A hire firm that supplies fish farms and angling clubs wants a radio-controlled boat that pulls a net out from the bank, so nobody has to row it. One person carries it down, hooks on the net's lead rope (5 mm, with a loop in the end), steers it up to 400 m out and lets the rope go with one button press. Hirers won't be gentle. They'll run it up the bank at 2 m/s, drag it over gravel, leave it in the sun full of silt, and use it in fresh or brackish water at dusk, so it wants a light they can tip up and down by hand.

It should tow against a steady 50 N for an hour on a charge, and steer when it's hardly moving. The rope attachment has to hold a 150 N snag and still let go with 50 N on it. It must start in 20 cm of water, keep its own net away from whatever drives it, and not sink if it fills up. There has to be an obvious way to kill the drive on the boat itself. For the van racks keep it inside 1.2 x 0.45 x 0.4 m, and under 12 kg. Plugging in the charger and getting at the insides must need no tools.

We'd sell about 200 a year. It's a mid-priced working tool: cost matters, but a boat that comes back broken costs the hire firm more. Our shop does general fabrication, machining and assembly, and we have the usual suppliers nearby: glass fibre and plastics moulders, foundries, coaters, rubber and foam converters, electronics assemblers.

**Design reasoning**

## What the bank and the net ask for

Three loads matter. The steady tow is 50 N. A snag puts 150 N on the rope attachment. Running ashore at 2 m/s and stopping in 20 mm gives 2²/(2 × 0.02) = 100 m/s², about 10 g, so everything heavy inside needs a positive stop. Silt and brackish water speak against running seals under the waterline.

## One flat-bottomed hull

Twin hulls are the obvious rival. At the limits of 1.2 m and 12 kg, two hulls 120 mm wide draw about 56 mm (12 litres over 2 × 120 × 1,200 mm, three quarters full in shape). A single hull 430 mm wide draws 31 mm, and leaves no tunnel for the net to enter. So it is one hull, 358 mm wide and 138 mm deep on a 1,000 mm deck, with upright sides and a bottom that is flat across.

A moulded shell could have fuller curves, but needs moulds and chips on gravel. At 200 a year I prefer welded 5052 sheet: no moulds, and dents can be beaten out. The price is that every panel may curve only one way, so the sides roll in plan and the bottom in profile. Sides, bottom and stern plate are 1.5 mm; the flat deck and the two frames are 2 mm.

## Steering with a net astern

One propeller with the disc area of two 60 mm ones would be 85 mm across, reach deeper, and need a rudder, which can't turn the boat on the spot and catches rope. Two propellers 288 mm apart steer by their difference in thrust.

Motors inside the hull would need shaft tubes and seals, which silt wears. I use flooded 3542 outrunners with potted windings, hung under a stern recess on 4 mm folded brackets. At 400 rpm per volt each gives 0.024 N m per ampere, so 0.33 N m at 14 A. At 5,300 rpm that is 183 W, for which an ideal 60 mm disc would push 57 N at standstill. I count on 35 N each, 70 N together, still to be tested. A bracket's two arms, 14 x 4 mm each, see 35 N at 35 mm: about 16 MPa.

The grille behind the propellers takes about 19% of the thrust, which leaves 57 N. For 50 N on the rope the propellers must push 50/0.81 = 62 N. Each motor then draws about 12.3 A, and the boat takes some 380 W. A 24 Ah pack, 355 Wh, would last only 0.93 h, so the 14.8 V pack has 28 Ah and holds 414 Wh.

## Water in, net out

Small propellers high in a recess suit 20 cm of water, but they must be fed. A 22° ramp leads up to the recess roof, and the bottom runs on beneath it as a grating. Its 21 slots, 8 x 102 mm, open 168 cm², three times both propeller discs.

A 2 mm guard, slotted and folded into a U, wraps both propellers with about 6 mm between blade tips and cheeks. Plain skids 15 mm wide under the cheeks' heels take the stern's weight ashore. The transom rakes aft, so a rope hanging from the hook meets its foot about 85 mm astern of the shaft ends.

Hands steady the stern while the rope is hooked on, so the guard must keep out fingers as well as net. By ISO 13857 a 12 mm slot has to lie 100 mm from the blades, an 8 mm slot only 20 mm. So all slots are 8 mm wide, and the guard's sheet is closed round the blades: its nearest slots end 22 mm from them.

Left open astern, the guard would let in slack net when the boat backs. A grille with 8 mm gaps closes that end, 29 mm behind the blades. Cut from 2 mm sheet it would need bars 3 mm wide, and by the usual formula for trash racks these would take 2.42 × (3/8)^(4/3) / 2 = 33% of the thrust and leave 47 N. So it is milled from 8 mm 6061 plate, with 2 mm bars edge-on to the jets: 2.42 × (2/8)^(4/3) / 2 = 19%. It is welded into the guard before coating.

## Letting go under load

A hook swung directly by a servo, with the rope 10 mm off its axis, would feel 1.5 N m in a snag, which is a standard servo's stall torque. Instead, a 4.92 mm stainless pin closes a 7 mm notch and rests in the body on both sides. The body takes the rope; the servo meets only friction. At 150 N over 10.4 mm between bearing centres the pin bends at 33 MPa; until its tip, which has some play, touches the far side, it overhangs the near bush and sees about 70 MPa.

An 8 mm crank turning 90° draws the pin 11.3 mm. At mid-stroke the rated 0.5 N m gives 62 N, against an estimated 42 N of friction with 50 N on a dirty rope. The crank pushes off the pin's line, so the slider has a guide bar of its own in a greased channel, and the pin is pushed only along its axis. A reed switch reports that it has shut, and a knob is meant to free the rope by hand with the power off.

The body is milled 6061, black anodised; the slider is milled 316. The body's pockets are wet and drain aft of the transom's top edge. An O-ring on the crank's shaft and a gasket under the body keep that water out of the hull.

## Making the pieces at this volume

Hull panels, cover, guard, arch and tray are laser cut, then rolled or folded where needed, with no dedicated tools. Bosses are turned, and the guard's grille is milled. The threads for the lamp's bolt, the lamp's gland and the release are cut after welding. Gaskets are cut from sheet EPDM and foam floats are sawn from plank. Motors, propellers, servo, lamp, handles, hatch, radio box and connectors are bought.

## Power, leads and the stop button

The pack lies between two chocks on a tray above the bilge. Current passes a 40 A fuse and a relay to a 20 A fuse and a controller for each motor. The controllers lie on the ramp, which the water cools. The raised red button on the stern deck drops the relay and the control board.

A closed metal hull blocks radio, so the antenna stands on deck. Motor leads rise through glands in the recess roof to sealed connectors. The lamp's lead runs through a welded tube. Hull leads plug into the radio box from outside, and nothing is wired to the cover.

## Afloat when full

Five foam blocks displace 7.6 litres. With metal, pack and fittings I estimate 12 litres of solids.

## Assembly and getting back in

Stern plate, frames and sides go on the bottom, then the deck with its pads, bosses and conduit. After leak testing and powder coating come floats, thrusters, guard, release and lamp, then controllers, tray and cover. The battery plug lies under a screw-in hatch. Twelve wing nuts free the whole cover. A propeller is held by one lock nut, the guard by four screws.

## Against the brief

- 50 N tow: 70 N estimated at the propellers, 57 N behind the grille, 55 N of it forward with the shafts tilted 12°; to be tested.
- One hour: 414/380 = 1.09 h on nominal capacity. That is too thin to count as shown: ageing, cold and shaft tilt must be worked in, and the pack enlarged if need be; to be tested. Full throttle at 420 W lasts only about 59 minutes.
- Steering at low speed: thrust difference works at standstill; to be tested.
- 150 N snag: the pin holds on paper, 70 MPa against 205 MPa yield; body, screws and deck to be tested with a pull.
- Release at 50 N: 62 N against an estimated 42 N; to be tested with silt.
- 400 m range, release by one press: to be tested. The hand transmitter isn't in the model yet and must be chosen.
- Size: met, 1,061 x 368 x 320 mm over drain plug, guard screws and arch.
- Mass: 9.9 kg budgeted; a sum by groups comes nearer 11.2 kg. That is 7% under 12 kg on an estimate, so not shown; all pieces must be summed; to be weighed.
- 20 cm of water: about 14.5 cm needed under tow, estimated; to be tested.
- Running ashore: the chocks hold 10 g on paper (170 N from the pack, 20 mm up a 40 x 3 mm section: 57 MPa against 160 MPa yield); tray, bow and gravel wear to be tested.
- Not sinking: 12 litres less 11.2 kg leaves 0.8 litre, within the estimates' error. Volumes must be added up piece by piece, with more foam if short; to be tested.
- Net kept off: not shown; to be tested. Below, at the sides and astern, no opening to the propellers is wider than 8 mm, but twine and the 5 mm lead rope are thinner than that. The tow test must show what thrust and running time the grille really costs, how soon weed clogs the slots, and whether loose twine is sucked through when the boat backs. If it is, the slots must be narrower.
- Tilting light: met, 30° each way.
- Stop on the boat: met, one press on the red button opens both motors' relay.
- No tools: met, though taking the battery out means undoing all twelve nuts.
- Sun, silt and brackish water: a membrane vent and seals throughout; to be tested. The pack's heat in a closed hull in the sun must be worked out first.
- Price: not costed; quotes are needed.

Three more weak spots stay open. The boat trims about 2.5° by the stern, a rope pulling steeply down can put the stern deck awash, and on flat ground the boat leans 6° forward onto its bottom. The steepest safe pull must be calculated, with a fuller stern if nets exceed it, and the hire firm asked about trim and lean.

design.py (build123d, millimetres) builds the pieces and their assembly, and ends with product, the parts list, where each made piece names the folder of its shop programs. Its other words: bodies: what moves as one, the first standing still; joins: how the copies of a body hold; joints: a tree, each at 0 in the pose drawn; holds_by: the pair that keeps a setting, or hand, or load; flexible: thin and springy; stops: copies that meet at the end of a range; loops: pins that close a linkage; cables: drawn only; order: each copy with the way it comes from, and how far; show: about six seconds of the product at work; comes_out: pulls right out; along: threaded on before the wire is fixed; in_place: wound, tied or threaded where it sits; carries: the load of its use; yearly: how many are made in a year; spec: the ratings, loads, sizes and flows of such a product; drives: what moves each axis; tools: tool points with their payload. Part 1 of 3:

FILE: design.py
"""Radio-controlled net-pulling boat: welded aluminium hull, two flooded thrusters, servo hook release."""

from math import atan, cos, degrees, hypot, pi, radians, sin, sqrt, tan

from build123d import *

# Hull pieces have their origin at the bow tip on top of the deck: x aft, y to starboard, z up.

# ---- Sheet ----
SHELL = 1.5  # sides, bottom, stern plate and tray
PLATE = 2  # deck, cover, arch, guard and frames
DOUBLER = 3  # coaming, battery chocks and release lid
PAD = 6  # tapped pads under the deck
FIT_UP = 0.1  # gap at a curved weld seam
EDGE_BREAK = 0.3  # blanks too large for the tumbler have their cut edges brushed to this radius
FLAT_SEAL, FLAT_GAP = 1, 0.8  # EPDM under hatch, release, button and glands: free and squeezed

# ---- Threads: pitch and clearance hole ----
PITCH = {3: 0.5, 4: 0.7, 5: 0.8, 8: 1.25}
CLEAR = {3: 3.4, 4: 4.5, 5: 5.5, 8: 8.5}
SUNK_HEAD = 2.24  # ISO 10642 head, in diameters

# ---- Hull ----
LENGTH, HALF_BEAM, DEPTH = 1000, 179, 138
LAND = 4  # flat between two rolled curves
BOW_ANGLE, BOW_CURVES = 47, [(460, 12), (1250, 0)]  # plan of a side: radius, and heading at its end
STEM_HALF, STEM_LAP = 1.11, 1.5  # the starboard side laps the port side's end
STEM_DROP = 7
KEEL_ANGLE, KEEL_CURVES = 60, [(60, 26), (850, 11), (1600, 0)]  # profile of the bottom, flat across
STEP_X, ROOF_Z, TRANSOM_RAKE = 856, -86, 56  # the stern recess
ROOF_END_X = LENGTH + (-ROOF_Z - PLATE) / tan(radians(TRANSOM_RAKE))
INSIDE = HALF_BEAM - SHELL
FLOOR_Z = SHELL - DEPTH
RAMP_ANGLE, RAMP_LAP = 22, 12  # between the sides, a ramp leads the water up to the recess roof and lets the stern float deep
RAMP_X = STEP_X - (ROOF_Z - FLOOR_Z) / tan(radians(RAMP_ANGLE))
INTAKE_X, INTAKE_PITCH, INTAKE_SLOTS, BOTTOM_LIP = (739, 841), 16, 21, 12  # the bottom runs on under the ramp as a grating
DRAIN, VENT, DRAIN_BOSS = (82, 150), (40, -55), (22, 8)  # down the transom, and y
PLUG_THREAD, PLUG_HOLE, PLUG_LENGTH = (12, 1.5), 12.2, 12  # M12 x 1.5, on drain plug and vent
FORE_FRAME_X, AFT_FRAME_X = 440, 690
FRAME_ARM, FRAME_CORNER, LIMBER_R, FRAME_SNIPE = 27, 25, 6, 8
SHELF_Z, SHELF_HALF, SHELF_WIDTH = -112, 85, 24  # the frames' flanges, which carry the tray
RIVET_HOLE, RIVET_HEAD, RIVET_LIP, RIVET_LENGTH = 6, 9, 1, 15  # closed M4 rivet nuts
FLOAT_X, FLOAT_SIZE = 600, (160, 88, 124)  # side floats, where sides and bottom run straight
QUARTER_FLOAT_X, QUARTER_FLOAT_WIDTH, QUARTER_FLOAT_TOP = (733, 843), 46, -18  # with these, the swamped boat stays afloat
BOW_FLOAT_X, BOW_FLOAT_WIDTH, BOW_FLOAT_TOP, FOAM_GIVE = (238, 392), 244, -32, 0.4  # it slides in under the lamp's conduit

# ---- Cover ----
COVER_NOSE, COVER_SHOULDER, COVER_WAIST_X, COVER_END_X, COVER_HALF = 276, (295, 119), 520, 886, 149
COVER_RADII = (400, 50, 1500, 22)  # nose, shoulder, waist, aft corner
LEDGE, OPENING_CORNER = 24, 35  # the deck's opening lies this far inside the cover's edge
GASKET, GASKET_GAP, GASKET_INSET = 3, 2, 2  # free and squeezed thickness
COVER_TOP = GASKET_GAP + PLATE
STUDS = [(290, 0), *[(x, s * y) for x, y in ((368, 118), (515, 135), (690, 138), (791, 138), (867, 125)) for s in (-1, 1)], (875, 0)]
WING_TURNS = (60, 160, 40, 140, 30, 165, 20, 45, 120, 10, 70, 125)

# ---- Hatch: screw-in marine deck plate, cut-out 130, six M4 on a circle of 142 ----
HATCH_X, HATCH_D, HATCH_CUTOUT, HATCH_CIRCLE, HATCH_HEIGHT = 588, 162, 130, 142, 6
HATCH_LID_D, HATCH_LID_RIM, HATCH_THREAD, HATCH_PITCH, HATCH_DEPTH = 125, 3, 114, 4, 12
HATCH_SEAL, HATCH_GRIP_TURN, HATCH_RIB_PITCH = (118, 2), 45, 6
HATCH_SCREWS = [(HATCH_X + HATCH_CIRCLE / 2 * cos(k * pi / 3), HATCH_CIRCLE / 2 * sin(k * pi / 3)) for k in range(6)]

# ---- Arch ----
ARCH_FOOT_X, ARCH_TOP_X, ARCH_HEIGHT, ARCH_HALF, ARCH_FOOT_HALF = (558, 647), (666, 704), 119, 92, 111
ARCH_HOLES = [(628, 33, 37), (648, 62, 29), (663, 84, 16)]  # x, height over the cover, diameter
ARCH_SCREWS = [(x, s * 103) for x in (574, 605, 636) for s in (-1, 1)]

# ---- Handles ----
HANDLE_X, HANDLE_Y, HANDLE_CENTRES = 605, 164, 110
HANDLE_LENGTH, HANDLE_WIDTH, HANDLE_HEIGHT, HANDLE_BAR, HANDLE_TOP, HANDLE_TOE = 131, 20, 39, 8, 84, 7
HANDLE_SPAN, HANDLE_SEAT, HANDLE_RECESS, HANDLE_WEB, HANDLE_CORNER, HANDLE_EDGE = 85, 8, 13, 2, 2, 1.2
HANDLE_PAD = (130, 22)
HANDLE_SCREWS = [(HANDLE_X + e * HANDLE_CENTRES / 2, s * HANDLE_Y) for s in (-1, 1) for e in (-1, 1)]

# ---- Guard ----
GUARD_X, GUARD_TOP, GUARD_SLOPE, GUARD_CORNER = (829, 1020), -56, 16.5, 8
GUARD_FRONT_Z = -DEPTH - 2.3  # its floor closes against the hull's bottom
GUARD_HALF = HALF_BEAM + RIVET_LIP + PLATE
GUARD_RUN = (GUARD_X[1] - GUARD_X[0]) / cos(radians(GUARD_SLOPE))
SLOT_WIDTH, SLOT_PITCH, SLOT_FIRST, SLOT_ROUND, SLOT_CORNER = 8, 18, 23.5, 6, 1.5  # 8 keeps out fingers from 20 off the blades
SLOT_COLUMNS = [(7, 86, 3)]  # from and to along the lower edge, rows; the sheet is closed round the blades
FLOOR_COLUMNS, FLOOR_PITCH, FLOOR_END = [(14, 86)], 20.5, 182  # the floor's slots; it ends short of the cheeks
FLOOR_ROWS, SKID, SKID_CORNER = 16, 15, 4  # a skid runs on under each cheek to its heel
GRILLE_X, GRILLE, GRILLE_RAIL, GRILLE_SNIPE = 155, (8, 98), 4, 3  # place along the floor; depth and height; the snipes clear the guard's bends
GRILLE_PITCH, GRILLE_SLOTS = 10, 35
GUARD_SCREWS = [(849, -66), (1012, -70)]
DECK_Z = -GUARD_FRONT_Z + GUARD_RUN * sin(radians(GUARD_SLOPE))  # the deck is level; on flat ground the boat leans forward 6 degrees, onto its bottom and the guard's heels

# ---- Thrusters: z runs aft from the motor's mounting face, y up ----
THRUSTER_X, THRUSTER_Y, THRUSTER_Z, THRUSTER_TILT = 895, 144, -122, 12  # the shafts fall aft, so the thrust lifts the stern against the tow
MOTOR_D, MOTOR_LENGTH = 35, 42  # a 3542 outrunner
MOTOR_BASE, MOTOR_PILOT, STATOR = 11, (7.8, 3), (28, 24)  # the stator with its coils
MOTOR_HOLE_R, MOTOR_THREAD = 12.5, 5.5  # M3
MOTOR_LEAD, MOTOR_SLEEVE = 7.5, (10, 21)  # 3 x 1.5 mm2; it leaves the base upward by a sleeve, which ends so far off the axis
MOTOR_VENT, MOTOR_VENT_R, BELL_WINDOW, BELL_ROOM_R = 4, 10.5, (5, 3), 8.5  # water ways through base and stator, and out of the bell
MOTOR_SHAFT, SHAFT_COLLAR, SHAFT_THREAD_Z = 5, 12, (67, 76)  # its end is threaded M4
DRIVE_PIN, DRIVE_PIN_Z, DRIVE_SLOT = (1.5, 10), 48.5, (10.4, 1.6, 4)  # the hub's slot holds the pin captive
PROP_PITCH, PROP_RAKE, PROP_Z, PROP_BLADES, PROP_TURN = 54, 12, 56, 3, 15
HUB_Z, HUB_D, HUB_BORE = (46, 68), (14, 11), 5.1  # front and back
BLADE_SECTIONS = [(4, 12, 2.8), (10, 18, 2.4), (16, 25, 2), (21, 29, 1.7), (25, 27, 1.4), (28, 19, 1.1), (29.8, 6, 0.8)]  # radius, chord, thickness
BLADE_EDGE = 0.5
STRUT, STRUT_DISC, STRUT_ARM, STRUT_HALF, STRUT_FOOT, STRUT_CORNER = 4, 37, 14, 25, 44, 4  # the V bracket: sheet, motor seat, width and place of an arm, length of a foot
STRUT_HEIGHT, STRUT_PLAY = ROOF_Z - RIVET_LIP - THRUSTER_Z, 0.2
BRACKET_SCREWS = [(s * STRUT_HALF, z) for s in (-1, 1) for z in (19, 37)]  # across and aft, on the roof
MOTOR_AT = Pos(THRUSTER_X, 0, THRUSTER_Z) * Rot(0, THRUSTER_TILT, 0)
LEAD_ROOT, LEAD_KNEE = [(MOTOR_AT * Pos(MOTOR_BASE / 2, 0, MOTOR_SLEEVE[1] + rise)).position for rise in (0, MOTOR_LEAD / 2)]  # from its knee the lead rises plumb to the gland

# ---- Cable glands: thread, pitch and length; flats and height; the locknut's flats and height ----
MOTOR_GLAND, SMALL_GLAND, GLAND_PLAY = (16, 1.5, 8, 19, 22, 22, 5), (8, 1.25, 7, 12, 15, 12, 3), 0.2
GLAND_X, LAMP_GLAND, SMALL_LEAD, PIGTAIL = LEAD_KNEE.X, (148, 45), 2.8, 1.5
GLAND_BOSS, GLAND_SPIGOT, GLAND_BOSS_THREAD, GLAND_BOSS_CORE = (18, 14), 12, 9, 6.8  # the lamp's gland screws into it from the deck
CONDUIT, CONDUIT_SOCKET, CONDUIT_LEG, CONDUIT_R, CONDUIT_RISE, CONDUIT_END_X = (8, 1), (8.1, 5), 16, 24, 25, 306  # tube for the lamp's lead

# ---- Hook release: in the hull's coordinates ----
RELEASE_X, RELEASE_HALF, RELEASE_HEIGHT, RELEASE_CHAMFER = (943, 1021), 33, 14, 9
RELEASE_STEP, RELEASE_FOOT = 22, 3  # the starboard front corner is cut down to a foot
NOTCH_X, NOTCH_WIDTH, NOTCH_MOUTH = 999, 7, 3
RELEASE_FOOT_SCREW = (953, 27)
RELEASE_SCREWS = [(953, -27), (991, -28.5), (991, 28.5)]
LID_SCREWS = [(1016, -19), (1016, 19), (1003, -10), (984, -15), (950, -15), (958, 9)]
RELEASE_PAD_X, RELEASE_PAD_HALF = (944, 997.5), 38
SERVO_X, SERVO_Y, SERVO_WINDOW = 976, 10, (22, 58)
CRANK_R, CRANK_SWING, CRANK_D, CRANK_PIN, DOWEL_HOLE = 8, 45, 24, (4, 8), 4.02  # the pin is bonded in its reamed hole
CRANK_BUSH, CRANK_FLANGE, BUSH_LEAD_IN = (8, 10, 5.5), (15, 1), 0.4  # flanged plastic bush: its flange sets the crank's height
CRANK_SHAFT, CRANK_END_Z, CRANK_DISC, CRANK_LEAD_IN = 7.95, -13, 4, 0.8
CRANK_FLAT, CRANK_FLAT_LENGTH, CRANK_RUN_OUT = 3.45, 7.5, 2  # 8 mm D-shaft; the round run-out spares the O-ring
CRANK_SEAL, CRANK_SEAL_ROOM, CRANK_BOSS, CRANK_LIP = (8, 1.2), 1.7, (16, 5), 8.3  # the O-ring lies under the bush, squeezed by a seventh
COUPLER, COUPLER_SOCKET, COUPLER_WEB, COUPLER_FLAT, COUPLER_SCREW_Z = (14, 14), 3.3, 1.5, 3.5, 7  # from the spline to the D-shaft
TRAVEL = 2 * CRANK_R * sin(radians(CRANK_SWING))
FORK_Y = SERVO_Y - TRAVEL / 2
PIN_X, PIN_Z, PIN_BORE, PIN_D, PIN_Y = 1008, 8.5, 5, 4.92, (-7, 36)
PIN_BUSH, BUSH_GRIP, PIN_SOCKET = (7, 4), 0.04, (5.1, 5)  # two plastic bushes guide the pin; its tip stands free in the port jaw
CROSS_PIN, CROSS_PIN_HOLE, LEG_BORE = (2, 10), 2.5, 5.6  # tight in the pin, and with more play in the slider than its guide has
KNOB, PIN_RELIEF = (8, 5), (2.3, 1.5)  # on the pin's M3 tail, to free the rope by hand
LID_THREAD, SERVO_THREAD = 6.5, 7  # depths
GREASE_HOLE, GREASE_HOLE_D = (978, 2), 3
FORK_X, FORK_HALF, FORK_WIDTH, LEG_X, LEG_Y = 972, 5, 4.1, (999, 1012.5), (9.5, 15.5)  # the slider
GUIDE_X, GUIDE_END_Y, GUIDE_PLAY = (991, 997), -22, 0.1  # its guide bar runs in a channel of the body
SLIDER_Z, SLIDER_CORNER, SLIDER_SLANT = (3.1, 8.8, 13.8), 2.2, 30  # underside, underside of the fork, top
POCKET_Z, POCKET_PLAY, STOP_PLAY = 3, 0.5, 2  # the servo may overrun each end by 28 degrees
GUTTERS, GUTTER_Z = [((986, 5), (PIN_X, 14)), ((994, GUIDE_END_Y), (1003, GUIDE_END_Y))], 2  # from the crank's pocket and the channel's end
POCKET_DRAINS, SOCKET_DRAIN, DRAIN_D = [*[end for _, end in GUTTERS], (PIN_X, 24)], (PIN_X, -7), 4  # where the body overhangs the transom
MAGNET, MAGNET_SEAT = (4, 2), (4.1, 2.2)  # sunk in the guide bar's front face
REED_Y, REED, REED_TIP_X, REED_GROMMET_X = -6.5, (4, 25.5), 988, 933.5  # its tip faces the magnet when the pin is shut
REED_DEPTH = REED_TIP_X - RELEASE_X[0]
REED_BUSH, GROMMET_HOLE = (4.3, 8), 5
SERVO_CASE, SERVO_AXIS, SERVO_EARS, SERVO_EAR, SERVO_UP, SERVO_DOWN = (40.4, 20), 10.1, 54.5, 2.5, 10, 26.7  # standard servo
SERVO_COLLAR, SPLINE_D, SPLINE_TEETH, SPLINE_LENGTH, SPLINE_PLAY = (13, 1.6), 5.9, 25, 3.8, 0.02  # 25-tooth servo spline
SERVO_HOLES = [(SERVO_AXIS - SERVO_CASE[0] / 2 + e * 49.5 / 2, s * 5) for e in (-1, 1) for s in (-1, 1)]
SERVO_SPACER, SPACER_FLATS, SPACER_THREAD = 30, 5.5, 6  # M3 standoffs
SERVO_Z = -SERVO_SPACER - SERVO_EAR
SERVO_SCREWS = [(SERVO_X - y, SERVO_Y + x) for x, y in SERVO_HOLES]

# ---- Lamp: z runs back from its face, y up ----
LAMP_D, LAMP_LENGTH, BEZEL_LENGTH, BEZEL_LIP, BEZEL_WINDOW = 60, 41, 19, 1.5, 54
LENS_D, LENS, LAMP_BORE, LAMP_FLOOR, LED_BOARD, LED_R = 57, 2, 53, 17, (50, 1.6), 14.5
FIN_D, FINS, FLUTE_WIDTH, FLUTE_DEPTH = 58.5, 28, 4.6, 3.5
LAMP_FLAT, LAMP_LEAD_Z = 27.5, 30  # the lead leaves to starboard
FOOT_WIDTH, FOOT_DEPTH, FOOT_HEIGHT, FOOT_PIVOT, FOOT_THREAD = 27.4, 10, 17.5, 12.5, 8.3
LAMP_PIVOT_Z = LAMP_LENGTH - FOOT_DEPTH / 2
PIVOT_X, PIVOT_Z, LAMP_TILT, LAMP_SWING = 153.5, 11.7, 10, 30  # it swings so far above and below level
LAMP_SHEET, LAMP_BRACKET_X, LAMP_BRACKET_HALF, LAMP_EAR, LAMP_SLOT = 2.5, (121, 165.6), 17, 10.4, (125, 156, 11)
LAMP_BOLT_X, LAMP_BOLT_Z = 139, LAMP_SHEET + 1.6
LAMP_BOSS, LAMP_BOSS_THREAD, LAMP_BOSS_CORE = (18, 19), 12, (6.8, 14.5)  # the boss is welded under the deck

# ---- Stern deck fittings ----
ANTENNA, ANTENNA_HEIGHT, ANTENNA_HOLE, ANTENNA_THREAD, ANTENNA_STUB, ANTENNA_TAIL = (979, 128), 108, 6.5, 6.35, 11, 10  # RP-SMA, 1/4-36
BUTTON, BUTTON_HOLE, BUTTON_TRAVEL = (979, 83), 16.2, 2.5
BUTTON_BASE_Z, BUTTON_BLADE, BUTTON_SOCKET = -26, (0.5, 2.8, 7), (14, 7, 13)
BUTTON_BLADES = [(e * 4, 0, BUTTON_BASE_Z) for e in (-1, 1)]
METER, METER_BEZEL, METER_CUTOUT, METER_BEAD = (975, -109), (34, 69), (29, 62), 2

# ---- Inside ----
# Tray, supply and radio gear lie under the cover
TRAY_X, TRAY_HALF, TRAY_WALL = (395, 782), 84, 14
TRAY_Z = SHELF_Z + RIVET_LIP + SHELL
TRAY_SCREWS = [(x, s * 66) for x in (FORE_FRAME_X + 14, AFT_FRAME_X - 14) for s in (-1, 1)]
CLINCH_HOLE = 4.2
BATTERY_X, BATTERY = 498, (156, 80, 76)
CHOCK, CHOCK_GAP, CHOCK_HOLES = (22, 40, 20), 0.5, [(15, -12), (15, 12)]
CHOCK_X = BATTERY[0] / 2 + CHOCK_GAP
BATTERY_PLUG_Z, XT60, PLUG_GRIP = 54, (15.6, 8), 0.04
STRAP_X, STRAP = (480, 545), (20, 1.5)
FUSE, FUSE_SIZE, FUSE_EARS, FUSE_POSTS, FUSE_POST = (630, -62), (46, 22, 22), 60, 30, 9  # sizes are those of the covers
SMALL_FUSE, SMALL_FUSE_SIZE, SMALL_FUSE_EARS, SMALL_FUSE_POSTS, SMALL_FUSE_POST = (624, -38), (28, 14, 22), 40, 18, 5
RELAY, RELAY_CUBE, RELAY_EAR, RELAY_TOP, RELAY_SOCKET = (650, -14), 28, 21, 42, 8
RELAY_BLADES = {30: (0, -8), 87: (0, 8), 86: (-8, -4), 85: (-8, 4), "coil": (8, 0)}
BLOCK, BLOCK_SIZE, BLOCK_EARS, BLOCK_POLES, BLOCK_POST = (632, 42), (48, 50, 25), 62, 30, 6
BLOCK_WAYS = {"feed": -20, "port plus": -12, "port minus": -4, "coil minus": 4, "starboard plus": 12, "starboard minus": 20}
EAR, TERMINAL_Z, HOOD_WALL, HOOD_NOTCH = 3, 13.5, 1.5, 4.4  # mounting ears and terminals, over the tray
BOX_X, BOX, BOX_WALL, BOX_LID, BOX_EARS, BOX_POST = 742, (76, 136, 44), 2.5, 4, 148, 7
BOX_POSTS = [(e * (BOX[0] / 2 - 5), s * (BOX[1] / 2 - 5)) for e in (-1, 1) for s in (-1, 1)]
BOARD, BOARD_Y, BOARD_Z, BOARD_HOLE = (52, 84, 1.6), -16, 9.8, 3.2
BOARD_HOLES = [(e * (BOARD[0] / 2 - 4), s * (BOARD[1] / 2 - 4)) for e in (-1, 1) for s in (-1, 1)]
AFT_SOCKETS = {"port": -26, "meter": -13, "servo": 0, "reed": 13, "starboard": 26}  # along the board's edges
FORE_SOCKETS, SOCKET_INSET = {"lamp": -19, "supply": 19}, 8
RECEIVER_Y, RECEIVER = 48, (38, 20, 15)
BOX_GLAND_Z, BOX_LEAD_PITCH = 34, 20
BOX_LEADS = {**{name: (1, (k - 2.5) * BOX_LEAD_PITCH) for k, name in enumerate([*AFT_SOCKETS, "antenna"])},
             "lamp": (-1, -45), "supply": (-1, BOARD_Y + FORE_SOCKETS["supply"])}  # wall and y of each socket, and of the supply's gland
SIGNAL_LEADS, POWER_LEADS = ("port", "servo", "reed", "starboard"), ("meter", "lamp")  # three pins and four, so that 14.8 V reaches no 5 V lead
M8_THREAD, M8_HOLE, M8_FLANGE, M8_TAIL, M8_CUPS, M8_NUT = (10, 0.75), 10.2, (13, 3), 12, 3, (12, 2.5)  # M8 panel socket, IEC 61076-2-104
M8_PLUG, M8_REACH, M8_GRIP = (12.5, 43), 6.5, 12  # its cable plug: thread length, and how deep the lead goes in
COAX_PLUG, COAX_REACH = 20, 6  # RP-SMA
ESC_X, ESC_Y, ESC, ESC_EARS, ESC_EAR_WIDTH = 73, 107, (62, 32, 20), 78, 14  # x runs up the ramp, which cools them
ESC_SLOT, ESC_STUD, ESC_WASHER = (9, 7), 12, (4.3, 12, 1.6)  # the slots leave 1.75 along and 0.75 across round each stud's flange, for scatter and weld ring
CONNECTOR_X, CONNECTOR_Y, CONNECTOR_HEIGHT = 930, 70, 13.6  # the motors' in-line connectors lie in clips on the recess roof
CONNECTOR_D, CONNECTOR_RING, CONNECTOR_THREAD, CONNECTOR_HALVES, CONNECTOR_GRIP = 21, (26, 16), (20, 1, 10), (50, 55), 20
CLIP_X, CLIP_BASE, CLIP_WALL, CLIP_BARB = (-20, 28), (14, 26), 1.6, 0.6
ESC_STUDS = [(ESC_X + e * ESC_EARS / 2, s * ESC_Y) for s in (-1, 1) for e in (-1, 1)]
TRAY_NUTS = [*[(x + e * ears / 2, y) for (x, y), ears in ((FUSE, FUSE_EARS), (SMALL_FUSE, SMALL_FUSE_EARS)) for e in (-1, 1)],
             *[(x, y + s * ears / 2) for (x, y), ears in ((BLOCK, BLOCK_EARS), ((BOX_X, 0), BOX_EARS)) for s in (-1, 1)],
             *[(BATTERY_X + e * (CHOCK_X + x), y) for e in (-1, 1) for x, y in CHOCK_HOLES], (RELAY[0] - RELAY_EAR, RELAY[1])]

ON = (Align.CENTER, Align.CENTER, Align.MIN)
UNDER = (Align.CENTER, Align.CENTER, Align.MAX)
RAMP = Pos(RAMP_X - SHELL * tan(radians(RAMP_ANGLE / 2)), 0, FLOOR_Z + SHELL) * Rot(0, -RAMP_ANGLE, 0)  # its dry face
TRANSOM = Pos(LENGTH, 0, -PLATE) * Rot(0, TRANSOM_RAKE, 0)  # its wet face; x runs down from the deck


# ======== Shared lines and features ========

def fair_line(start, heading, curves, reach, end_x, inset=0):
    """A straight lead, rolled curves with short flats between them, and a straight run to end_x, which lies `reach` off the axis. Each span is a line's two points or an arc's three."""
    rise, before = 0, heading
    for radius, after in curves:
        rise += radius * (cos(radians(after)) - cos(radians(before))) + LAND * sin(radians(after))
        before = after
    flat, spans = (reach - start[1] - rise) / sin(radians(heading)), []
    x, y = start[0] + inset * sin(radians(heading)), start[1] - inset * cos(radians(heading))
    for radius, after in curves:
        a, r = radians(heading), radius - inset
        root = (x + flat * cos(a), y + flat * sin(a))
        arc = [(root[0] + r * (sin(a) - sin(t)), root[1] + r * (cos(t) - cos(a))) for t in (a, (a + radians(after)) / 2, radians(after))]
        spans += [[(x, y), root], arc]
        (x, y), heading, flat = arc[-1], after, LAND
    return [*spans, [(x, y), (end_x, y)]]


def side_line(end_x, inset=0):
    return fair_line((0, STEM_HALF), BOW_ANGLE, BOW_CURVES, HALF_BEAM, end_x, inset)


def keel_line(end_x):
    return fair_line((0, STEM_DROP), KEEL_ANGLE, KEEL_CURVES, DEPTH, end_x)


def offset_at(spans, radius, x):
    """How far a fair line lies off the axis at x, on its last curve or behind it."""
    start, full = spans[-1][0]
    return full - radius + sqrt(radius ** 2 - max(start - x, 0) ** 2)


def draw(spans, sign=1):
    for span in spans:
        (Line if len(span) == 2 else ThreePointArc)(*[(x, sign * y) for x, y in span])


def plan(end_x, inset=0):
    """The hull seen from above."""
    ((x, y), root), *spans = side_line(end_x, inset)
    spans = [[(x - y / tan(radians(BOW_ANGLE)), 0), root], *spans]
    with BuildSketch() as outline:
        with BuildLine():
            draw(spans)
            draw(spans, -1)
            Line((end_x, HALF_BEAM - inset), (end_x, inset - HALF_BEAM))
        make_face()
    return outline.sketch


def cover_outline(inset=0, corner=None):
    """The cover's edge, or a line that runs `inset` inside it."""
    half = [COVER_SHOULDER, (COVER_WAIST_X, COVER_HALF), (COVER_END_X, COVER_HALF)]
    with BuildSketch() as outline:
        Polygon((COVER_NOSE, 0), *[(x, -y) for x, y in half], *half[::-1], align=None)
        if inset:
            offset(amount=-inset, kind=Kind.INTERSECTION)
        radii = [r - inset for r in COVER_RADII[:3]] + [corner or COVER_RADII[3] - inset]
        for x, radius in zip([group[0].X for group in outline.vertices().group_by(Axis.X)], radii):
            fillet([v for v in outline.vertices() if abs(v.X - x) < 0.01], radius)
    return outline.sketch


def folded(plane, thickness, *points):
    """The section of a folded sheet about its middle line; bends have an inside radius of one thickness."""
    with BuildSketch(plane) as section:
        with BuildLine():
            FilletPolyline(*points, radius=1.5 * thickness)
        trace(line_width=thickness)
    return section.sketch


def turned(*points):
    """A half section (radius, z), to be revolved about z."""
    with BuildSketch(Plane.XZ) as section:
        Polygon(*points, align=None)
    return section.sketch


def across(y):
    """The plane of x and z at this y; it extrudes to port."""
    return Plane.XZ.offset(-y)


def tapped(d, depth):
    """A blind thread, with its core hole drilled two pitches deeper."""
    Hole(d / 2, depth)
    Hole((d - PITCH[d]) / 2, depth + 2 * PITCH[d])


def drilled(d, depth):
    """A blind hole with the drill's point beyond its depth."""
    Hole(d / 2, depth)
    with Locations((0, 0, -depth)):
        Cone(0, d / 2, 0.3 * d, align=UNDER, mode=Mode.SUBTRACT)


def sunk(d, depth=None):
    CounterSinkHole(CLEAR[d] / 2, SUNK_HEAD * d / 2, depth, 90)


def holes(places, d):
    with Locations(*places):
        Circle(d / 2, mode=Mode.SUBTRACT)


# ======== Hull ========

def make_deck():
    with BuildPart() as deck:
        with BuildSketch():
            add(plan(LENGTH))
            add(cover_outline(LEDGE, OPENING_CORNER), mode=Mode.SUBTRACT)
            holes(STUDS, CLEAR[4])
            holes(HANDLE_SCREWS, CLEAR[5])
            holes([RELEASE_FOOT_SCREW, *RELEASE_SCREWS], CLEAR[3])
            holes([(LAMP_BOLT_X, 0)], CLEAR[8])
            holes([LAMP_GLAND], GLAND_SPIGOT + GLAND_PLAY)
            holes([ANTENNA], ANTENNA_HOLE)
            holes([BUTTON], BUTTON_HOLE)
            holes([(REED_GROMMET_X, REED_Y)], GROMMET_HOLE)
            with Locations(METER):
                RectangleRounded(*METER_CUTOUT, 1, mode=Mode.SUBTRACT)
            with Locations((SERVO_X, 0)):
                RectangleRounded(*SERVO_WINDOW, 3, mode=Mode.SUBTRACT)
        extrude(amount=-PLATE)
    return deck.part


def side_panel(side):
    """A side, rolled to the deck's edge; its cut edges stand square to the sheet."""
    with BuildPart() as profile:
        with BuildSketch(Plane.XZ):
            with BuildLine():
                draw(keel_line(STEP_X), -1)
                FilletPolyline((STEP_X, -DEPTH), (STEP_X, ROOF_Z), (ROOF_END_X, ROOF_Z), (LENGTH, -PLATE), radius=(SHELL, 2 * SHELL))
                Polyline((LENGTH, -PLATE), (-PLATE, -PLATE), (-PLATE, -STEM_DROP), (0, -STEM_DROP))
            make_face()
        extrude(amount=2 * HALF_BEAM, both=True)
    ((x, y), root), *spans = side_line(ROOF_END_X)
    lap = STEM_LAP * (side > 0)
    with BuildLine() as sheer:
        draw([[(x - lap * cos(radians(BOW_ANGLE)), y - lap * sin(radians(BOW_ANGLE))), root], *spans], side)
    skin = [face for edge in sheer.edges() for face in (Face.extrude(edge, (0, 0, -2 * DEPTH)) & profile.part).faces()]
    with BuildPart() as panel:
        for face in skin:
            add(Solid.thicken(face, -SHELL if face.normal_at().Y * side > 0 else SHELL))
    return panel.part


def make_port_side():
    return guard_holes(side_panel(-1))


def make_starboard_side():
    return guard_holes(side_panel(1))


def guard_holes(panel):
    with BuildPart() as side:
        add(panel)
        with BuildSketch(Plane.XZ):
            with Locations(*GUARD_SCREWS):
                Circle(RIVET_HOLE / 2)
        extrude(amount=2 * HALF_BEAM, both=True, mode=Mode.SUBTRACT)
    return side.part


def make_bottom():
    """Under the ramp it is the intake's grating, stiffened by a lip"""
    half, end = SHELL / 2, STEP_X - 3 * SHELL
    with BuildPart() as between_sides:
        extrude(plan(LENGTH, SHELL + FIT_UP), amount=2 * DEPTH, both=True)
    with BuildLine(across(HALF_BEAM)) as keel:
        draw(keel_line(end), -1)
    skin = [face for edge in keel.edges() for face in (Face.extrude(edge, (0, -2 * HALF_BEAM, 0)) & between_sides.part).faces()]
    with BuildPart() as bottom:
        for face in skin:
            add(Solid.thicken(face, SHELL if face.normal_at().Z > 0 else -SHELL))
        extrude(folded(Plane.XZ, SHELL, (end, half - DEPTH), (STEP_X - half, half - DEPTH), (STEP_X - half, BOTTOM_LIP - DEPTH)), amount=INSIDE - FIT_UP, both=True)
        with BuildSketch(Plane.XY.offset(-DEPTH)):
            with Locations((sum(INTAKE_X) / 2, 0)), GridLocations(0, INTAKE_PITCH, 1, INTAKE_SLOTS):
                SlotOverall(INTAKE_X[1] - INTAKE_X[0], SLOT_WIDTH)
        extrude(amount=SHELL, mode=Mode.SUBTRACT)
    return bottom.part


def make_stern_plate():
    """A lap on the bottom, ramp, recess roof and transom, folded from one blank."""
    half, rake = SHELL / 2, radians(TRANSOM_RAKE)
    shift = half * tan(radians(RAMP_ANGLE / 2))
    ramp = [(RAMP_X - RAMP_LAP, FLOOR_Z + half), (RAMP_X - shift, FLOOR_Z + half), (STEP_X - shift, ROOF_Z + half)]
    heel = (ROOF_END_X - half / tan(rake / 2), ROOF_Z + half)
    top = (LENGTH - half * sin(rake), -PLATE - half * cos(rake))
    with BuildPart() as stern:
        extrude(folded(Plane.XZ, SHELL, *ramp, heel, top), amount=INSIDE, both=True)
        for y in (-THRUSTER_Y, THRUSTER_Y):
            with Locations((GLAND_X, y, ROOF_Z)):
                Hole((MOTOR_GLAND[0] + GLAND_PLAY) / 2, 2 * SHELL)
            with Locations(*[(THRUSTER_X + z, y + x, ROOF_Z) for x, z in BRACKET_SCREWS]):
                Hole(RIVET_HOLE / 2, 2 * SHELL)
        with Locations(TRANSOM * Pos(*DRAIN), TRANSOM * Pos(*VENT)):
            Hole(PLUG_HOLE / 2, 2 * SHELL)
    return stern.part


def frame(x, way):
    """A cross frame with its back at x. Its shelf is folded the given way; limber holes drain the bilge"""
    front = min(x, x + way * PLATE)
    half = offset_at(side_line(LENGTH), BOW_CURVES[-1][0], front) - SHELL - FIT_UP / 2
    low = SHELL + FIT_UP / 2 * (front < FLOAT_X) - offset_at(keel_line(STEP_X), KEEL_CURVES[-1][0], front)
    root = SHELF_Z - 2 * PLATE
    with BuildPart() as rib:
        with BuildSketch(Plane.YZ.offset(front)) as web:
            with Locations((0, low)):
                Rectangle(2 * half, -PLATE - low, align=(Align.CENTER, Align.MIN))
            chamfer(web.vertices().group_by(Axis.Y)[0], FRAME_SNIPE)
            with Locations((0, root)):
                RectangleRounded(2 * (INSIDE - FRAME_ARM), 2 * DEPTH, FRAME_CORNER, align=(Align.CENTER, Align.MIN), mode=Mode.SUBTRACT)
            with Locations((-SHELF_HALF - 1.5, root), (SHELF_HALF + 1.5, root)):
                SlotOverall(8, 3, rotation=90, mode=Mode.SUBTRACT)  # bend reliefs
            holes([(-SHELF_HALF - 20, low), (SHELF_HALF + 20, low)], 2 * LIMBER_R)
        extrude(amount=PLATE)
        middle, level = front + PLATE / 2, SHELF_Z - PLATE / 2
        extrude(folded(Plane.XZ, PLATE, (middle, root - PLATE), (middle, level), (x + way * SHELF_WIDTH, level)), amount=SHELF_HALF, both=True)
        with Locations(*[(sx, sy, SHELF_Z) for sx, sy in TRAY_SCREWS if abs(sx - x) < SHELF_WIDTH]):
            Hole(RIVET_HOLE / 2, 2 * PLATE)
    return rib.part


def make_fore_frame():
    return frame(FORE_FRAME_X, 1)


def make_aft_frame():
    return frame(AFT_FRAME_X, -1)


def make_coaming():
    """Stiffens the deck round its opening and carries the clinch studs"""
    with BuildPart() as coaming:
        with BuildSketch():
            add(cover_outline())
            add(cover_outline(LEDGE, OPENING_CORNER), mode=Mode.SUBTRACT)
            holes(STUDS, 4)
        extrude(amount=-DOUBLER)
    return coaming.part


def make_handle_pad():
    with BuildPart() as pad:
        with BuildSketch():
            RectangleRounded(*HANDLE_PAD, PAD)
            holes([(-HANDLE_CENTRES / 2, 0), (HANDLE_CENTRES / 2, 0)], 5)
        extrude(amount=-PAD)
    return pad.part


def make_release_pad():
    with BuildPart() as pad:
        with BuildSketch():
            with Locations((sum(RELEASE_PAD_X) / 2, 0)):
                RectangleRounded(RELEASE_PAD_X[1] - RELEASE_PAD_X[0], 2 * RELEASE_PAD_HALF, 3)
            with Locations((SERVO_X, 0)):
                RectangleRounded(*SERVO_WINDOW, 3, mode=Mode.SUBTRACT)
            holes([RELEASE_FOOT_SCREW, *RELEASE_SCREWS], 3)
        extrude(amount=-PAD)
    return pad.part


def make_side_float():
    with BuildPart() as block:
        Box(*FLOAT_SIZE, align=ON)
    return block.part


QUARTER_FLOAT_SOLE = [(x, RAMP.position.Z + (x - RAMP.position.X) * tan(radians(RAMP_ANGLE))) for x in QUARTER_FLOAT_X]


def make_quarter_float():
    """It stands on the ramp."""
    with BuildPart() as block:
        with BuildSketch(Plane.XZ):
            Polygon(*QUARTER_FLOAT_SOLE, *[(x, QUARTER_FLOAT_TOP) for x in QUARTER_FLOAT_X[::-1]], align=None)
        extrude(amount=QUARTER_FLOAT_WIDTH / 2, both=True)
    return block.part


def make_drain_boss():
    """Welded on the transom's lower corner, where the bilge water gathers when the boat is stood bow up"""
    with BuildPart() as boss:
        Cylinder(DRAIN_BOSS[0] / 2, DRAIN_BOSS[1], align=ON)
        Hole(PLUG_THREAD[0] / 2)
    return boss.part


def make_lamp_boss():
    """Tapped M8 for the lamp's bolt, blind so that no water passes the thread"""
    with BuildPart() as boss:
        Cylinder(LAMP_BOSS[0] / 2, LAMP_BOSS[1], align=UNDER)
        Hole(8 / 2, LAMP_BOSS_THREAD)
        drilled(*LAMP_BOSS_CORE)
    return boss.part


def make_gland_boss():
    """Its spigot lies flush in the deck and is tapped M8 for the lamp's gland, which so needs no nut; the conduit stands in its socket"""
    d, height = GLAND_BOSS
    with BuildPart() as boss:
        Cylinder(GLAND_SPIGOT / 2, PLATE, align=UNDER)
        with Locations((0, 0, -PLATE)):
            Cylinder(d / 2, height, align=UNDER)
        Hole(GLAND_BOSS_CORE / 2)
        Hole(SMALL_GLAND[0] / 2, GLAND_BOSS_THREAD)
        with Locations((0, 0, -PLATE - height)):
            Hole(CONDUIT_SOCKET[0] / 2, CONDUIT_SOCKET[1])
    return boss.part


def conduit_line():
    """Down from the gland's boss, round, and up again to the coaming's underside."""
    top, level = CONDUIT_SOCKET[1] - PLATE - GLAND_BOSS[1], -PLATE - DOUBLER - CONDUIT[0] / 2
    knee = top - CONDUIT_LEG - CONDUIT_R * tan(radians(90 + CONDUIT_RISE) / 2)
    with BuildLine(Plane.XZ) as line:
        FilletPolyline((0, top), (0, knee), ((level - knee) / tan(radians(CONDUIT_RISE)), level), (CONDUIT_END_X - LAMP_GLAND[0], level), radius=CONDUIT_R)
    return line.wire()


def make_lamp_conduit():
    """Takes the lamp's lead over the bow float to the deck's opening; its ends are deburred inside"""
    (d, wall), line = CONDUIT, conduit_line()
    with BuildPart() as conduit:
        with BuildSketch(Plane(line @ 0, z_dir=line % 0)):
            Circle(d / 2)
            Circle(d / 2 - wall, mode=Mode.SUBTRACT)
        sweep(path=line)
    return conduit.part


BOW_FLOAT_SOLE = [(x, SHELL - FOAM_GIVE - offset_at(keel_line(STEP_X), KEEL_CURVES[-1][0] - SHELL, x)) for x in BOW_FLOAT_X]


def make_bow_float():
    """Its two lower edges bed on the curved bottom; polyurethane adhesive fills the gap between them."""
    with BuildPart() as block:
        with BuildSketch(Plane.XZ):
            Polygon(*BOW_FLOAT_SOLE, *[(x, BOW_FLOAT_TOP) for x in BOW_FLOAT_X[::-1]], align=None)
        extrude(amount=BOW_FLOAT_WIDTH / 2, both=True)
    return block.part


# ======== Cover, arch, guard, tray ========

def make_cover():
    with BuildPart() as cover:
        with BuildSketch():
            add(cover_outline())
            holes(STUDS, CLEAR[5])  # wide, so that twelve studs find their holes
            holes(HATCH_SCREWS + ARCH_SCREWS, CLEAR[4])
            holes([(HATCH_X, 0)], HATCH_CUTOUT)
        extrude(amount=PLATE)
    return cover.part


def make_cover_gasket():
    """Soft closed-cell EPDM, 20 kPa at a quarter squeezed; drawn at its free thickness."""
    with BuildPart() as gasket:
        with BuildSketch():
            add(cover_outline(GASKET_INSET))
            add(cover_outline(LEDGE - GASKET_INSET, OPENING_CORNER + GASKET_INSET), mode=Mode.SUBTRACT)
            holes(STUDS, CLEAR[4])
        extrude(amount=-GASKET)
    return gasket.part


def make_hatch_gasket():
    """Drawn at its free thickness"""
    with BuildPart() as gasket:
        with BuildSketch():
            Circle(HATCH_D / 2 - 1)
            holes([(0, 0)], HATCH_CUTOUT)
            holes([(x - HATCH_X, y) for x, y in HATCH_SCREWS], CLEAR[4])
        extrude(amount=FLAT_SEAL)
    return gasket.part


def make_arch():
    half, bend = PLATE / 2, 2 * PLATE
    leg, crown = ARCH_HALF - half, ARCH_HEIGHT - half
    hat = [(-ARCH_FOOT_HALF, half), (-leg, half), (-leg, crown), (leg, crown), (leg, half), (ARCH_FOOT_HALF, half)]
    with BuildPart() as arch:
        extrude(folded(Plane.YZ.offset(ARCH_FOOT_X[0]), PLATE, *hat), amount=ARCH_TOP_X[1] - ARCH_FOOT_X[0], dir=(1, 0, 0))
        with BuildSketch(Plane.XZ):  # the legs lean aft and taper
            fore, aft = ([(foot, 0), (foot, bend), (top, ARCH_HEIGHT - bend), (top, ARCH_HEIGHT)] for foot, top in zip(ARCH_FOOT_X, ARCH_TOP_X))
            Polygon(*aft, *fore[::-1], align=None)
            for x, z, d in ARCH_HOLES:
                holes([(x, z)], d)
        extrude(amount=ARCH_FOOT_HALF + 1, both=True, mode=Mode.INTERSECT)
        with Locations(*ARCH_SCREWS):
            Hole(CLEAR[4] / 2, 2 * PLATE)
    return arch.part


def make_guard():
    """A U that wraps both thrusters. Its origin is the front edge of its floor, and x runs down the floor."""
    slope, half, bend = radians(GUARD_SLOPE), PLATE / 2, 2 * PLATE
    lean = lambda x, z: ((x - GUARD_X[0]) * cos(slope) - (z - GUARD_FRONT_Z) * sin(slope), (x - GUARD_X[0]) * sin(slope) + (z - GUARD_FRONT_Z) * cos(slope))
    leg, tops = GUARD_HALF - half, [lean(x, GUARD_TOP) for x in GUARD_X[::-1]]
    with BuildPart() as guard:
        extrude(folded(Plane.YZ, PLATE, (-leg, tops[0][1]), (-leg, half), (leg, half), (leg, tops[0][1])), amount=GUARD_RUN, dir=(1, 0, 0))
        for y in (GUARD_HALF, PLATE - GUARD_HALF):
            with BuildSketch(across(y)):  # the cheeks' front edges stand upright
                Polygon((0, bend), (0, tops[1][1] - tops[1][0] * tan(slope)), tops[1], align=None)
            extrude(amount=PLATE, dir=(0, -1, 0))
        with BuildSketch(Plane.XZ) as cheek:
            Polygon((0, 0), (GUARD_RUN, 0), (GUARD_RUN, bend), *tops, (0, bend), align=None)
            fillet(cheek.vertices().sort_by(Axis.Y)[-2:], GUARD_CORNER)
            holes([lean(x, z) for x, z in GUARD_SCREWS], CLEAR[5])  # wide, for the scatter of a welded hull
            for start, end, rows in SLOT_COLUMNS:
                with Locations(*[((start + end) / 2, SLOT_FIRST + k * SLOT_PITCH) for k in range(rows)]):
                    add(guard_slot(end - start), mode=Mode.SUBTRACT)
        extrude(amount=GUARD_HALF + 1, both=True, mode=Mode.INTERSECT)
        with BuildSketch():
            for start, end in FLOOR_COLUMNS:
                with Locations(((start + end) / 2, 0)), GridLocations(0, FLOOR_PITCH, 1, FLOOR_ROWS):
                    SlotOverall(end - start, SLOT_WIDTH)
            with Locations((GUARD_RUN, 0)):  # ashore, the skids pass the boat's weight straight into the cheeks
                RectangleRounded(2 * (GUARD_RUN - FLOOR_END), 2 * (GUARD_HALF - SKID), SKID_CORNER)
        extrude(amount=PLATE, mode=Mode.SUBTRACT)
    return guard.part


def make_grille():
    """Closes the guard astern; its bars stand edge-on to the jets. Its origin is the front of its foot, on the guard's floor"""
    depth, height = GRILLE
    with BuildPart() as grille:
        with BuildSketch(Plane.YZ) as face:
            with Locations((0, height / 2)):
                Rectangle(2 * (GUARD_HALF - PLATE - FIT_UP), height)
            chamfer(face.vertices().group_by(Axis.Y)[0], GRILLE_SNIPE)
            with Locations((0, height / 2)), GridLocations(GRILLE_PITCH, 0, GRILLE_SLOTS, 1):
                SlotOverall(height - 2 * GRILLE_RAIL, SLOT_WIDTH, rotation=90, mode=Mode.SUBTRACT)
        extrude(amount=depth)
    return grille.part


def guard_slot(length):
    """Two opposite corners are swept round."""
    with BuildSketch() as slot:
        Rectangle(length, SLOT_WIDTH)
        fillet([v for v in slot.vertices() if v.X * v.Y < 0], SLOT_ROUND)
        fillet([v for v in slot.vertices() if v.X * v.Y > length * SLOT_WIDTH / 4 - 0.01], SLOT_CORNER)
    return slot.sketch


def make_tray():
    """Carries battery, fuse, relay, distribution block and radio box above the bilge"""
    wall, floor = TRAY_HALF - SHELL / 2, -SHELL / 2
    section = [(-wall, TRAY_WALL - SHELL), (-wall, floor), (wall, floor), (wall, TRAY_WALL - SHELL)]
    with BuildPart() as tray:
        extrude(folded(Plane.YZ.offset(TRAY_X[0]), SHELL, *section), amount=TRAY_X[1] - TRAY_X[0], dir=(1, 0, 0))
        with BuildSketch():
            with Locations(*TRAY_SCREWS):
                Circle(CLEAR[5] / 2)
            with Locations(*TRAY_NUTS):
                Circle(CLINCH_HOLE / 2)
            with Locations(*[(x, s * (BATTERY[1] / 2 + 2)) for x in STRAP_X for s in (-1, 1)]):
                SlotOverall(STRAP[0] + 5, 4)
        extrude(amount=-SHELL, mode=Mode.SUBTRACT)
    return tray.part


def make_battery_chock():
    """Stops the battery fore and aft when the boat runs onto the bank"""
    (length, width, height), half = CHOCK, DOUBLER / 2
    with BuildPart() as chock:
        extrude(folded(Plane.XZ, DOUBLER, (half, height), (half, half), (length, half)), amount=width / 2, both=True)
        with Locations(*[(x, y, DOUBLER) for x, y in CHOCK_HOLES]):
            Hole(CLEAR[3] / 2, DOUBLER)
    return chock.part


# ======== Thruster ========
# A bought flooded outrunner with an open nylon propeller hangs on a folded V bracket

MOTOR_SCREWS = [(MOTOR_HOLE_R * cos(radians(a)), MOTOR_HOLE_R * sin(radians(a))) for a in range(45, 360, 90)]
MOTOR_VENTS = [(-MOTOR_VENT_R, 0), (0, -MOTOR_VENT_R), (MOTOR_VENT_R, 0)]  # the lead takes the fourth place


def make_thruster_bracket():
    """Two arms rise from the motor's seat, on either side of its lead, to feet that are folded aft. x runs aft from the seat"""
    half, level, knee, tilt = STRUT / 2, STRUT_HEIGHT - STRUT / 2, STRUT_HEIGHT - 3 * STRUT, radians(THRUSTER_TILT)
    leg = [(z * tan(tilt) - half / cos(tilt), z) for z in (-STRUT_DISC, level)]
    inner, outer = ([(y + e * STRUT_ARM / 2, z) for y, z in ((0, 0), (STRUT_HALF, knee), (STRUT_HALF, 2 * STRUT_HEIGHT))] for e in (-1, 1))
    with BuildPart() as bracket:
        extrude(folded(Plane.XZ, STRUT, *leg, (STRUT_FOOT, level)), amount=STRUT_HALF + STRUT_ARM, both=True)
        with BuildSketch(Plane.YZ.rotated((0, THRUSTER_TILT, 0))) as front:
            Polygon(*outer, *inner[::-1], align=None)
            mirror(about=Plane.YZ)
            Circle(STRUT_DISC / 2)
            fillet([v for v in front.vertices() if 1 < v.Y < knee + 1], STRUT_CORNER)
            holes([(0, 0)], MOTOR_PILOT[0] + STRUT_PLAY)
            holes(MOTOR_SCREWS, CLEAR[3])
            holes(MOTOR_VENTS, CLEAR[4])
        extrude(amount=STRUT_FOOT, both=True, mode=Mode.INTERSECT)
        fillet(bracket.edges().filter_by(Axis.Z).group_by(Axis.X)[-1], STRUT_CORNER)
        with Locations(*[(z, x, STRUT_HEIGHT) for x, z in BRACKET_SCREWS]):
            Hole(CLEAR[4] / 2, STRUT)
    return bracket.part


def blade_section(chord, thickness):
    """A flat face and an arched back."""
    nose, tail = (-chord / 2, -BLADE_EDGE), (chord / 2, -BLADE_EDGE)
    with BuildSketch() as section:
        with BuildLine():
            Polyline(nose, (nose[0], 0), (tail[0], 0), tail)
            ThreePointArc(tail, (0, -thickness), nose)
        make_face()
    return section.sketch


def propeller(hand):
    """A stock moulded boat propeller. hand is 1 for the right-handed one, which drives ahead when it turns clockwise as seen from astern."""
    (front, back), (wide, narrow) = HUB_Z, HUB_D
    with BuildPart() as blade:
        loft([Plane.YZ.offset(r) * Pos(0, PROP_Z + r * tan(radians(PROP_RAKE))) * Rot(0, 0, hand * degrees(atan(PROP_PITCH / (2 * pi * r)))) * blade_section(chord, thickness)
              for r, chord, thickness in BLADE_SECTIONS])
    with BuildPart() as prop:
        revolve(turned((0, front), (wide / 2, front), (narrow / 2, back), (0, back)), Axis.Z)
        with PolarLocations(0, PROP_BLADES):
            add(blade.part)
        Hole(HUB_BORE / 2, back)
        with Locations((0, 0, front)):
            Box(*DRIVE_SLOT, rotation=(0, 0, 90), align=ON, mode=Mode.SUBTRACT)
    return prop.part


def make_left_propeller():
    return propeller(-1)


def make_right_propeller():
    return propeller(1)


# ======== Hook release ========

def release_outline(stepped):
    (front, back), half, jaw = RELEASE_X, RELEASE_HALF, NOTCH_WIDTH / 2
    corner = RELEASE_STEP if stepped else RELEASE_CHAMFER
    tail = [(back - RELEASE_CHAMFER, half), (back, half - RELEASE_CHAMFER), (back, jaw + NOTCH_MOUTH), (back - 2 * NOTCH_MOUTH, jaw)]
    with BuildSketch() as outline:
        Polygon((front, half - corner), (front, RELEASE_CHAMFER - half), (front + RELEASE_CHAMFER, -half), *[(x, -y) for x, y in tail], *tail[::-1], (front + corner, half), align=None)
        with Locations((back, 0)):
            SlotOverall(2 * (back - NOTCH_X), NOTCH_WIDTH, mode=Mode.SUBTRACT)
    return outline.sketch

def slider_outline(fork, pocket=False):
    """The slider's guide bar and leg, with or without the fork; or the pocket that these run in"""
    travel, play, stop = (TRAVEL, GUIDE_PLAY, STOP_PLAY) if pocket else (0, 0, 0)
    front, aft, back, slant = GUIDE_X[0] - play, GUIDE_X[1] + play, LEG_X[1] + play, tan(radians(SLIDER_SLANT))
    port, starboard = [(front, GUIDE_END_Y), (aft, GUIDE_END_Y), (aft, LEG_Y[0]), (back, LEG_Y[0])], [(back, LEG_Y[1]), (LEG_X[0], LEG_Y[1])]
    if fork:
        tip, low, high = FORK_X - POCKET_PLAY * pocket, FORK_Y - FORK_HALF, FORK_Y + FORK_HALF
        port = [(tip, low), (front, low), *port]
        starboard += [(LEG_X[0] - (LEG_Y[1] - high) / slant, high), (tip, high)]
    else:
        starboard += [(front, LEG_Y[1] - (LEG_X[0] - front) * slant)]
    with BuildSketch() as outline:
        Polygon(*[(x, y - stop) for x, y in port], *[(x, y + travel + stop) for x, y in starboard], align=None)
        fillet(outline.vertices(), SLIDER_CORNER)
    return outline.sketch


def crank_pocket():
    with BuildSketch() as pocket:
        with Locations((SERVO_X, SERVO_Y)):
            Circle(CRANK_D / 2 + POCKET_PLAY)
    return pocket.sketch


FORK_POCKET_Z = SLIDER_Z[1] - POCKET_PLAY
CRANK_BUSH_Z = POCKET_Z + CRANK_FLANGE[1] - CRANK_BUSH[2]
CRANK_SEAL_Z = CRANK_BUSH_Z - CRANK_SEAL_ROOM


def make_release_body():
    """The greased channel takes the crank's couple off the pin. The pockets are wet rooms that drain aft; the O-ring on the crank's shaft keeps their water off the servo."""
    with BuildPart() as body:
        extrude(release_outline(False), amount=RELEASE_FOOT, dir=(0, 0, 1))
        extrude(release_outline(True), amount=RELEASE_HEIGHT, dir=(0, 0, 1))
        with Locations((SERVO_X, SERVO_Y)):
            Cylinder(CRANK_BOSS[0] / 2, CRANK_BOSS[1], align=UNDER)
        for floor, pocket in ((FORK_POCKET_Z, slider_outline(fork=True, pocket=True)), (POCKET_Z, slider_outline(fork=False, pocket=True)), (POCKET_Z, crank_pocket())):
            extrude(Plane.XY.offset(floor) * pocket, amount=RELEASE_HEIGHT, dir=(0, 0, 1), mode=Mode.SUBTRACT)
        with BuildSketch(Plane.XY.offset(GUTTER_Z)):
            for start, end in GUTTERS:
                SlotCenterPoint((Vector(start) + Vector(end)) / 2, end, DRAIN_D)
        extrude(amount=RELEASE_HEIGHT, mode=Mode.SUBTRACT)
        with Locations((SERVO_X, SERVO_Y, POCKET_Z)):  # one seat for bush and O-ring
            CounterSinkHole(CRANK_BUSH[1] / 2, CRANK_BUSH[1] / 2 + BUSH_LEAD_IN, POCKET_Z - CRANK_SEAL_Z, 90)
            Hole(CRANK_LIP / 2)
        with Locations(*POCKET_DRAINS):
            Hole(DRAIN_D / 2, POCKET_Z + 1)
        with Locations(SOCKET_DRAIN):
            Hole(DRAIN_D / 2, PIN_Z)
        with Locations(RELEASE_FOOT_SCREW, *RELEASE_SCREWS):
            Hole(CLEAR[3] / 2)
        with Locations(*[(x, y, RELEASE_HEIGHT) for x, y in LID_SCREWS]):
            tapped(3, LID_THREAD)
        with Locations(*SERVO_SCREWS):
            tapped(3, SERVO_THREAD)
        with Locations(Location((PIN_X, RELEASE_HALF, PIN_Z), (-90, 0, 0))):  # the bushes' seats and the pin's socket, in line
            Hole(PIN_BUSH[0] / 2, RELEASE_HALF)
            drilled(PIN_SOCKET[0], RELEASE_HALF + NOTCH_WIDTH / 2 + PIN_SOCKET[1])
        with Locations(Location((RELEASE_X[0], REED_Y, PIN_Z), (0, -90, 0))):
            drilled(REED[0] + 0.1, REED_DEPTH)
    return body.part


def make_release_lid():
    with BuildPart() as lid:
        with BuildSketch():
            add(release_outline(True))
            holes([GREASE_HOLE], GREASE_HOLE_D)
        extrude(amount=DOUBLER)
        with Locations(*[(x, y, DOUBLER) for x, y in RELEASE_SCREWS + LID_SCREWS]):
            sunk(3)
    return lid.part


def make_release_gasket():
    """Seals the servo's window in the deck; drawn at its free thickness"""
    with BuildPart() as gasket:
        with BuildSketch():
            add(release_outline(False))
            with Locations((RELEASE_PAD_X[1], 0)):
                Rectangle(2 * RELEASE_HALF, 3 * RELEASE_HALF, align=(Align.MIN, Align.CENTER), mode=Mode.SUBTRACT)
            with Locations((SERVO_X, 0)):
                RectangleRounded(*SERVO_WINDOW, 3, mode=Mode.SUBTRACT)
            holes([RELEASE_FOOT_SCREW, *RELEASE_SCREWS], CLEAR[3])
        extrude(amount=FLAT_SEAL, dir=(0, 0, 1))
    return gasket.part


def fork_slot():
    with BuildSketch() as slot:
        with Locations((SERVO_X + CRANK_R / 2, FORK_Y)):
            SlotCenterToCenter(CRANK_R + POCKET_PLAY, FORK_WIDTH)
    return slot.sketch


CROSS_PIN_Y = sum(LEG_Y) / 2


def make_release_slider():
    """A stalled servo pushes its fork with 265 N, 26 off the pin. The channel takes that couple as 240 N at each end of the guide bar; the pin is only pushed along its axis."""
    low, fork, top = SLIDER_Z
    with BuildPart() as slider:
        with BuildSketch(Plane.XY.offset(low)):
            add(slider_outline(fork=False))
        extrude(amount=fork - low)
        with BuildSketch(Plane.XY.offset(fork)):  # the fork rides over the crank
            add(slider_outline(fork=True))
            add(fork_slot(), mode=Mode.SUBTRACT)
        extrude(amount=top - fork)
        with Locations(Location((PIN_X, CROSS_PIN_Y, PIN_Z), (-90, 0, 0))):
            Hole(LEG_BORE / 2)
        with Locations((PIN_X, CROSS_PIN_Y, top)):
            Hole(CROSS_PIN_HOLE / 2)
        with Locations(Location((GUIDE_X[0], REED_Y, PIN_Z), (0, -90, 0))):
            drilled(*MAGNET_SEAT)
    return slider.part


PIN_LENGTH, PIN_HOLE_Z, PIN_CHAMFERS = PIN_Y[1] - PIN_Y[0], CROSS_PIN_Y - PIN_Y[0], (0.8, 0.4)
PIN_END = PIN_LENGTH + KNOB[1]
PIN_TAIL = [(3 / 2 - PIN_CHAMFERS[1], PIN_END), (3 / 2, PIN_END - PIN_CHAMFERS[1])]


def make_release_pin():
    """Cold-drawn bar. z runs from its tip; the slider drives it by the cross pin, and the knob sits on its tail."""
    r, tip, (root, width) = PIN_D / 2, PIN_CHAMFERS[0], PIN_RELIEF
    with BuildPart() as pin:
        revolve(turned((0, 0), (r - tip, 0), (r, tip), (r, PIN_LENGTH), (root / 2, PIN_LENGTH), (root / 2, PIN_LENGTH + width), (3 / 2, PIN_LENGTH + width), *PIN_TAIL[::-1], (0, PIN_END)), Axis.Z)
        with Locations(Location((0, 0, PIN_HOLE_Z), (90, 0, 0))):
            Hole(CROSS_PIN[0] / 2)
    return pin.part


def spline_points(grow=0):
    tip, root = SPLINE_D / 2 + grow, SPLINE_D / 2 - 0.3 + grow
    return [(r * cos(a), r * sin(a)) for k in range(SPLINE_TEETH) for r, a in ((tip, 2 * pi * k / SPLINE_TEETH), (root, 2 * pi * (k + 0.5) / SPLINE_TEETH))]


SPLINE_TOP = SERVO_Z + SERVO_UP + SERVO_COLLAR[1] + SPLINE_LENGTH
CRANK_DISC_Z = POCKET_Z + CRANK_FLANGE[1]
CRANK_TOP = CRANK_DISC_Z + CRANK_DISC
CRANK_LINE = [(CRANK_SHAFT / 2 - CRANK_LEAD_IN / 2, CRANK_END_Z), (CRANK_SHAFT / 2, CRANK_END_Z + CRANK_LEAD_IN), (CRANK_SHAFT / 2, CRANK_DISC_Z), (CRANK_D / 2, CRANK_DISC_Z), (CRANK_D / 2, CRANK_TOP)]


def make_release_crank():
    """A disc on a D-shaft. It rests on its bush's flange, and the coupler is tightened wherever the servo's height puts it."""
    with BuildPart() as crank:
        revolve(turned((0, CRANK_END_Z), *CRANK_LINE, (0, CRANK_TOP)), Axis.Z)
        with BuildSketch(Plane.XZ):
            with Locations((CRANK_FLAT, CRANK_END_Z)):
                RectangleRounded(CRANK_SHAFT, 2 * (CRANK_FLAT_LENGTH + CRANK_RUN_OUT), CRANK_RUN_OUT, align=(Align.MIN, Align.CENTER))
        extrude(amount=CRANK_SHAFT, both=True, mode=Mode.SUBTRACT)
        with Locations((CRANK_R, 0, CRANK_TOP)):
            Hole(DOWEL_HOLE / 2, CRANK_DISC)
    return crank.part


def make_crank_bush():
    """Its origin is under its flange."""
    (bore, outside, length), (flange, thick) = CRANK_BUSH, CRANK_FLANGE
    r, end = (outside + BUSH_GRIP) / 2, thick - length
    with BuildPart() as bush:
        revolve(turned((bore / 2, end), (r - BUSH_LEAD_IN, end), (r, end + BUSH_LEAD_IN), (r, 0), (flange / 2, 0), (flange / 2, thick), (bore / 2 + BUSH_LEAD_IN, thick), (bore / 2, thick - BUSH_LEAD_IN)), Axis.Z)
    return bush.part


def make_servo_coupler():
    """Its origin is the floor of its socket for the 25-tooth servo spline; over the web is its bore for an 8 mm D-shaft."""
    d, length = COUPLER
    with BuildPart() as coupler:
        with Locations((0, 0, -COUPLER_SOCKET)):
            Cylinder(d / 2, length, align=ON)
        with BuildSketch():
            Polygon(*spline_points(SPLINE_PLAY), align=None)
        extrude(amount=-COUPLER_SOCKET, mode=Mode.SUBTRACT)
        with BuildSketch(Plane.XY.offset(COUPLER_WEB)):
            Circle(CRANK_BUSH[0] / 2)
            with Locations((COUPLER_FLAT, 0)):
                Rectangle(d, d, align=(Align.MIN, Align.CENTER), mode=Mode.SUBTRACT)
        extrude(amount=length, mode=Mode.SUBTRACT)
        Hole(CLEAR[3] / 2)
        with Locations(Location((d / 2, 0, COUPLER_SCREW_Z), (0, 90, 0))):
            Hole(4 / 2, d / 2)
    return coupler.part
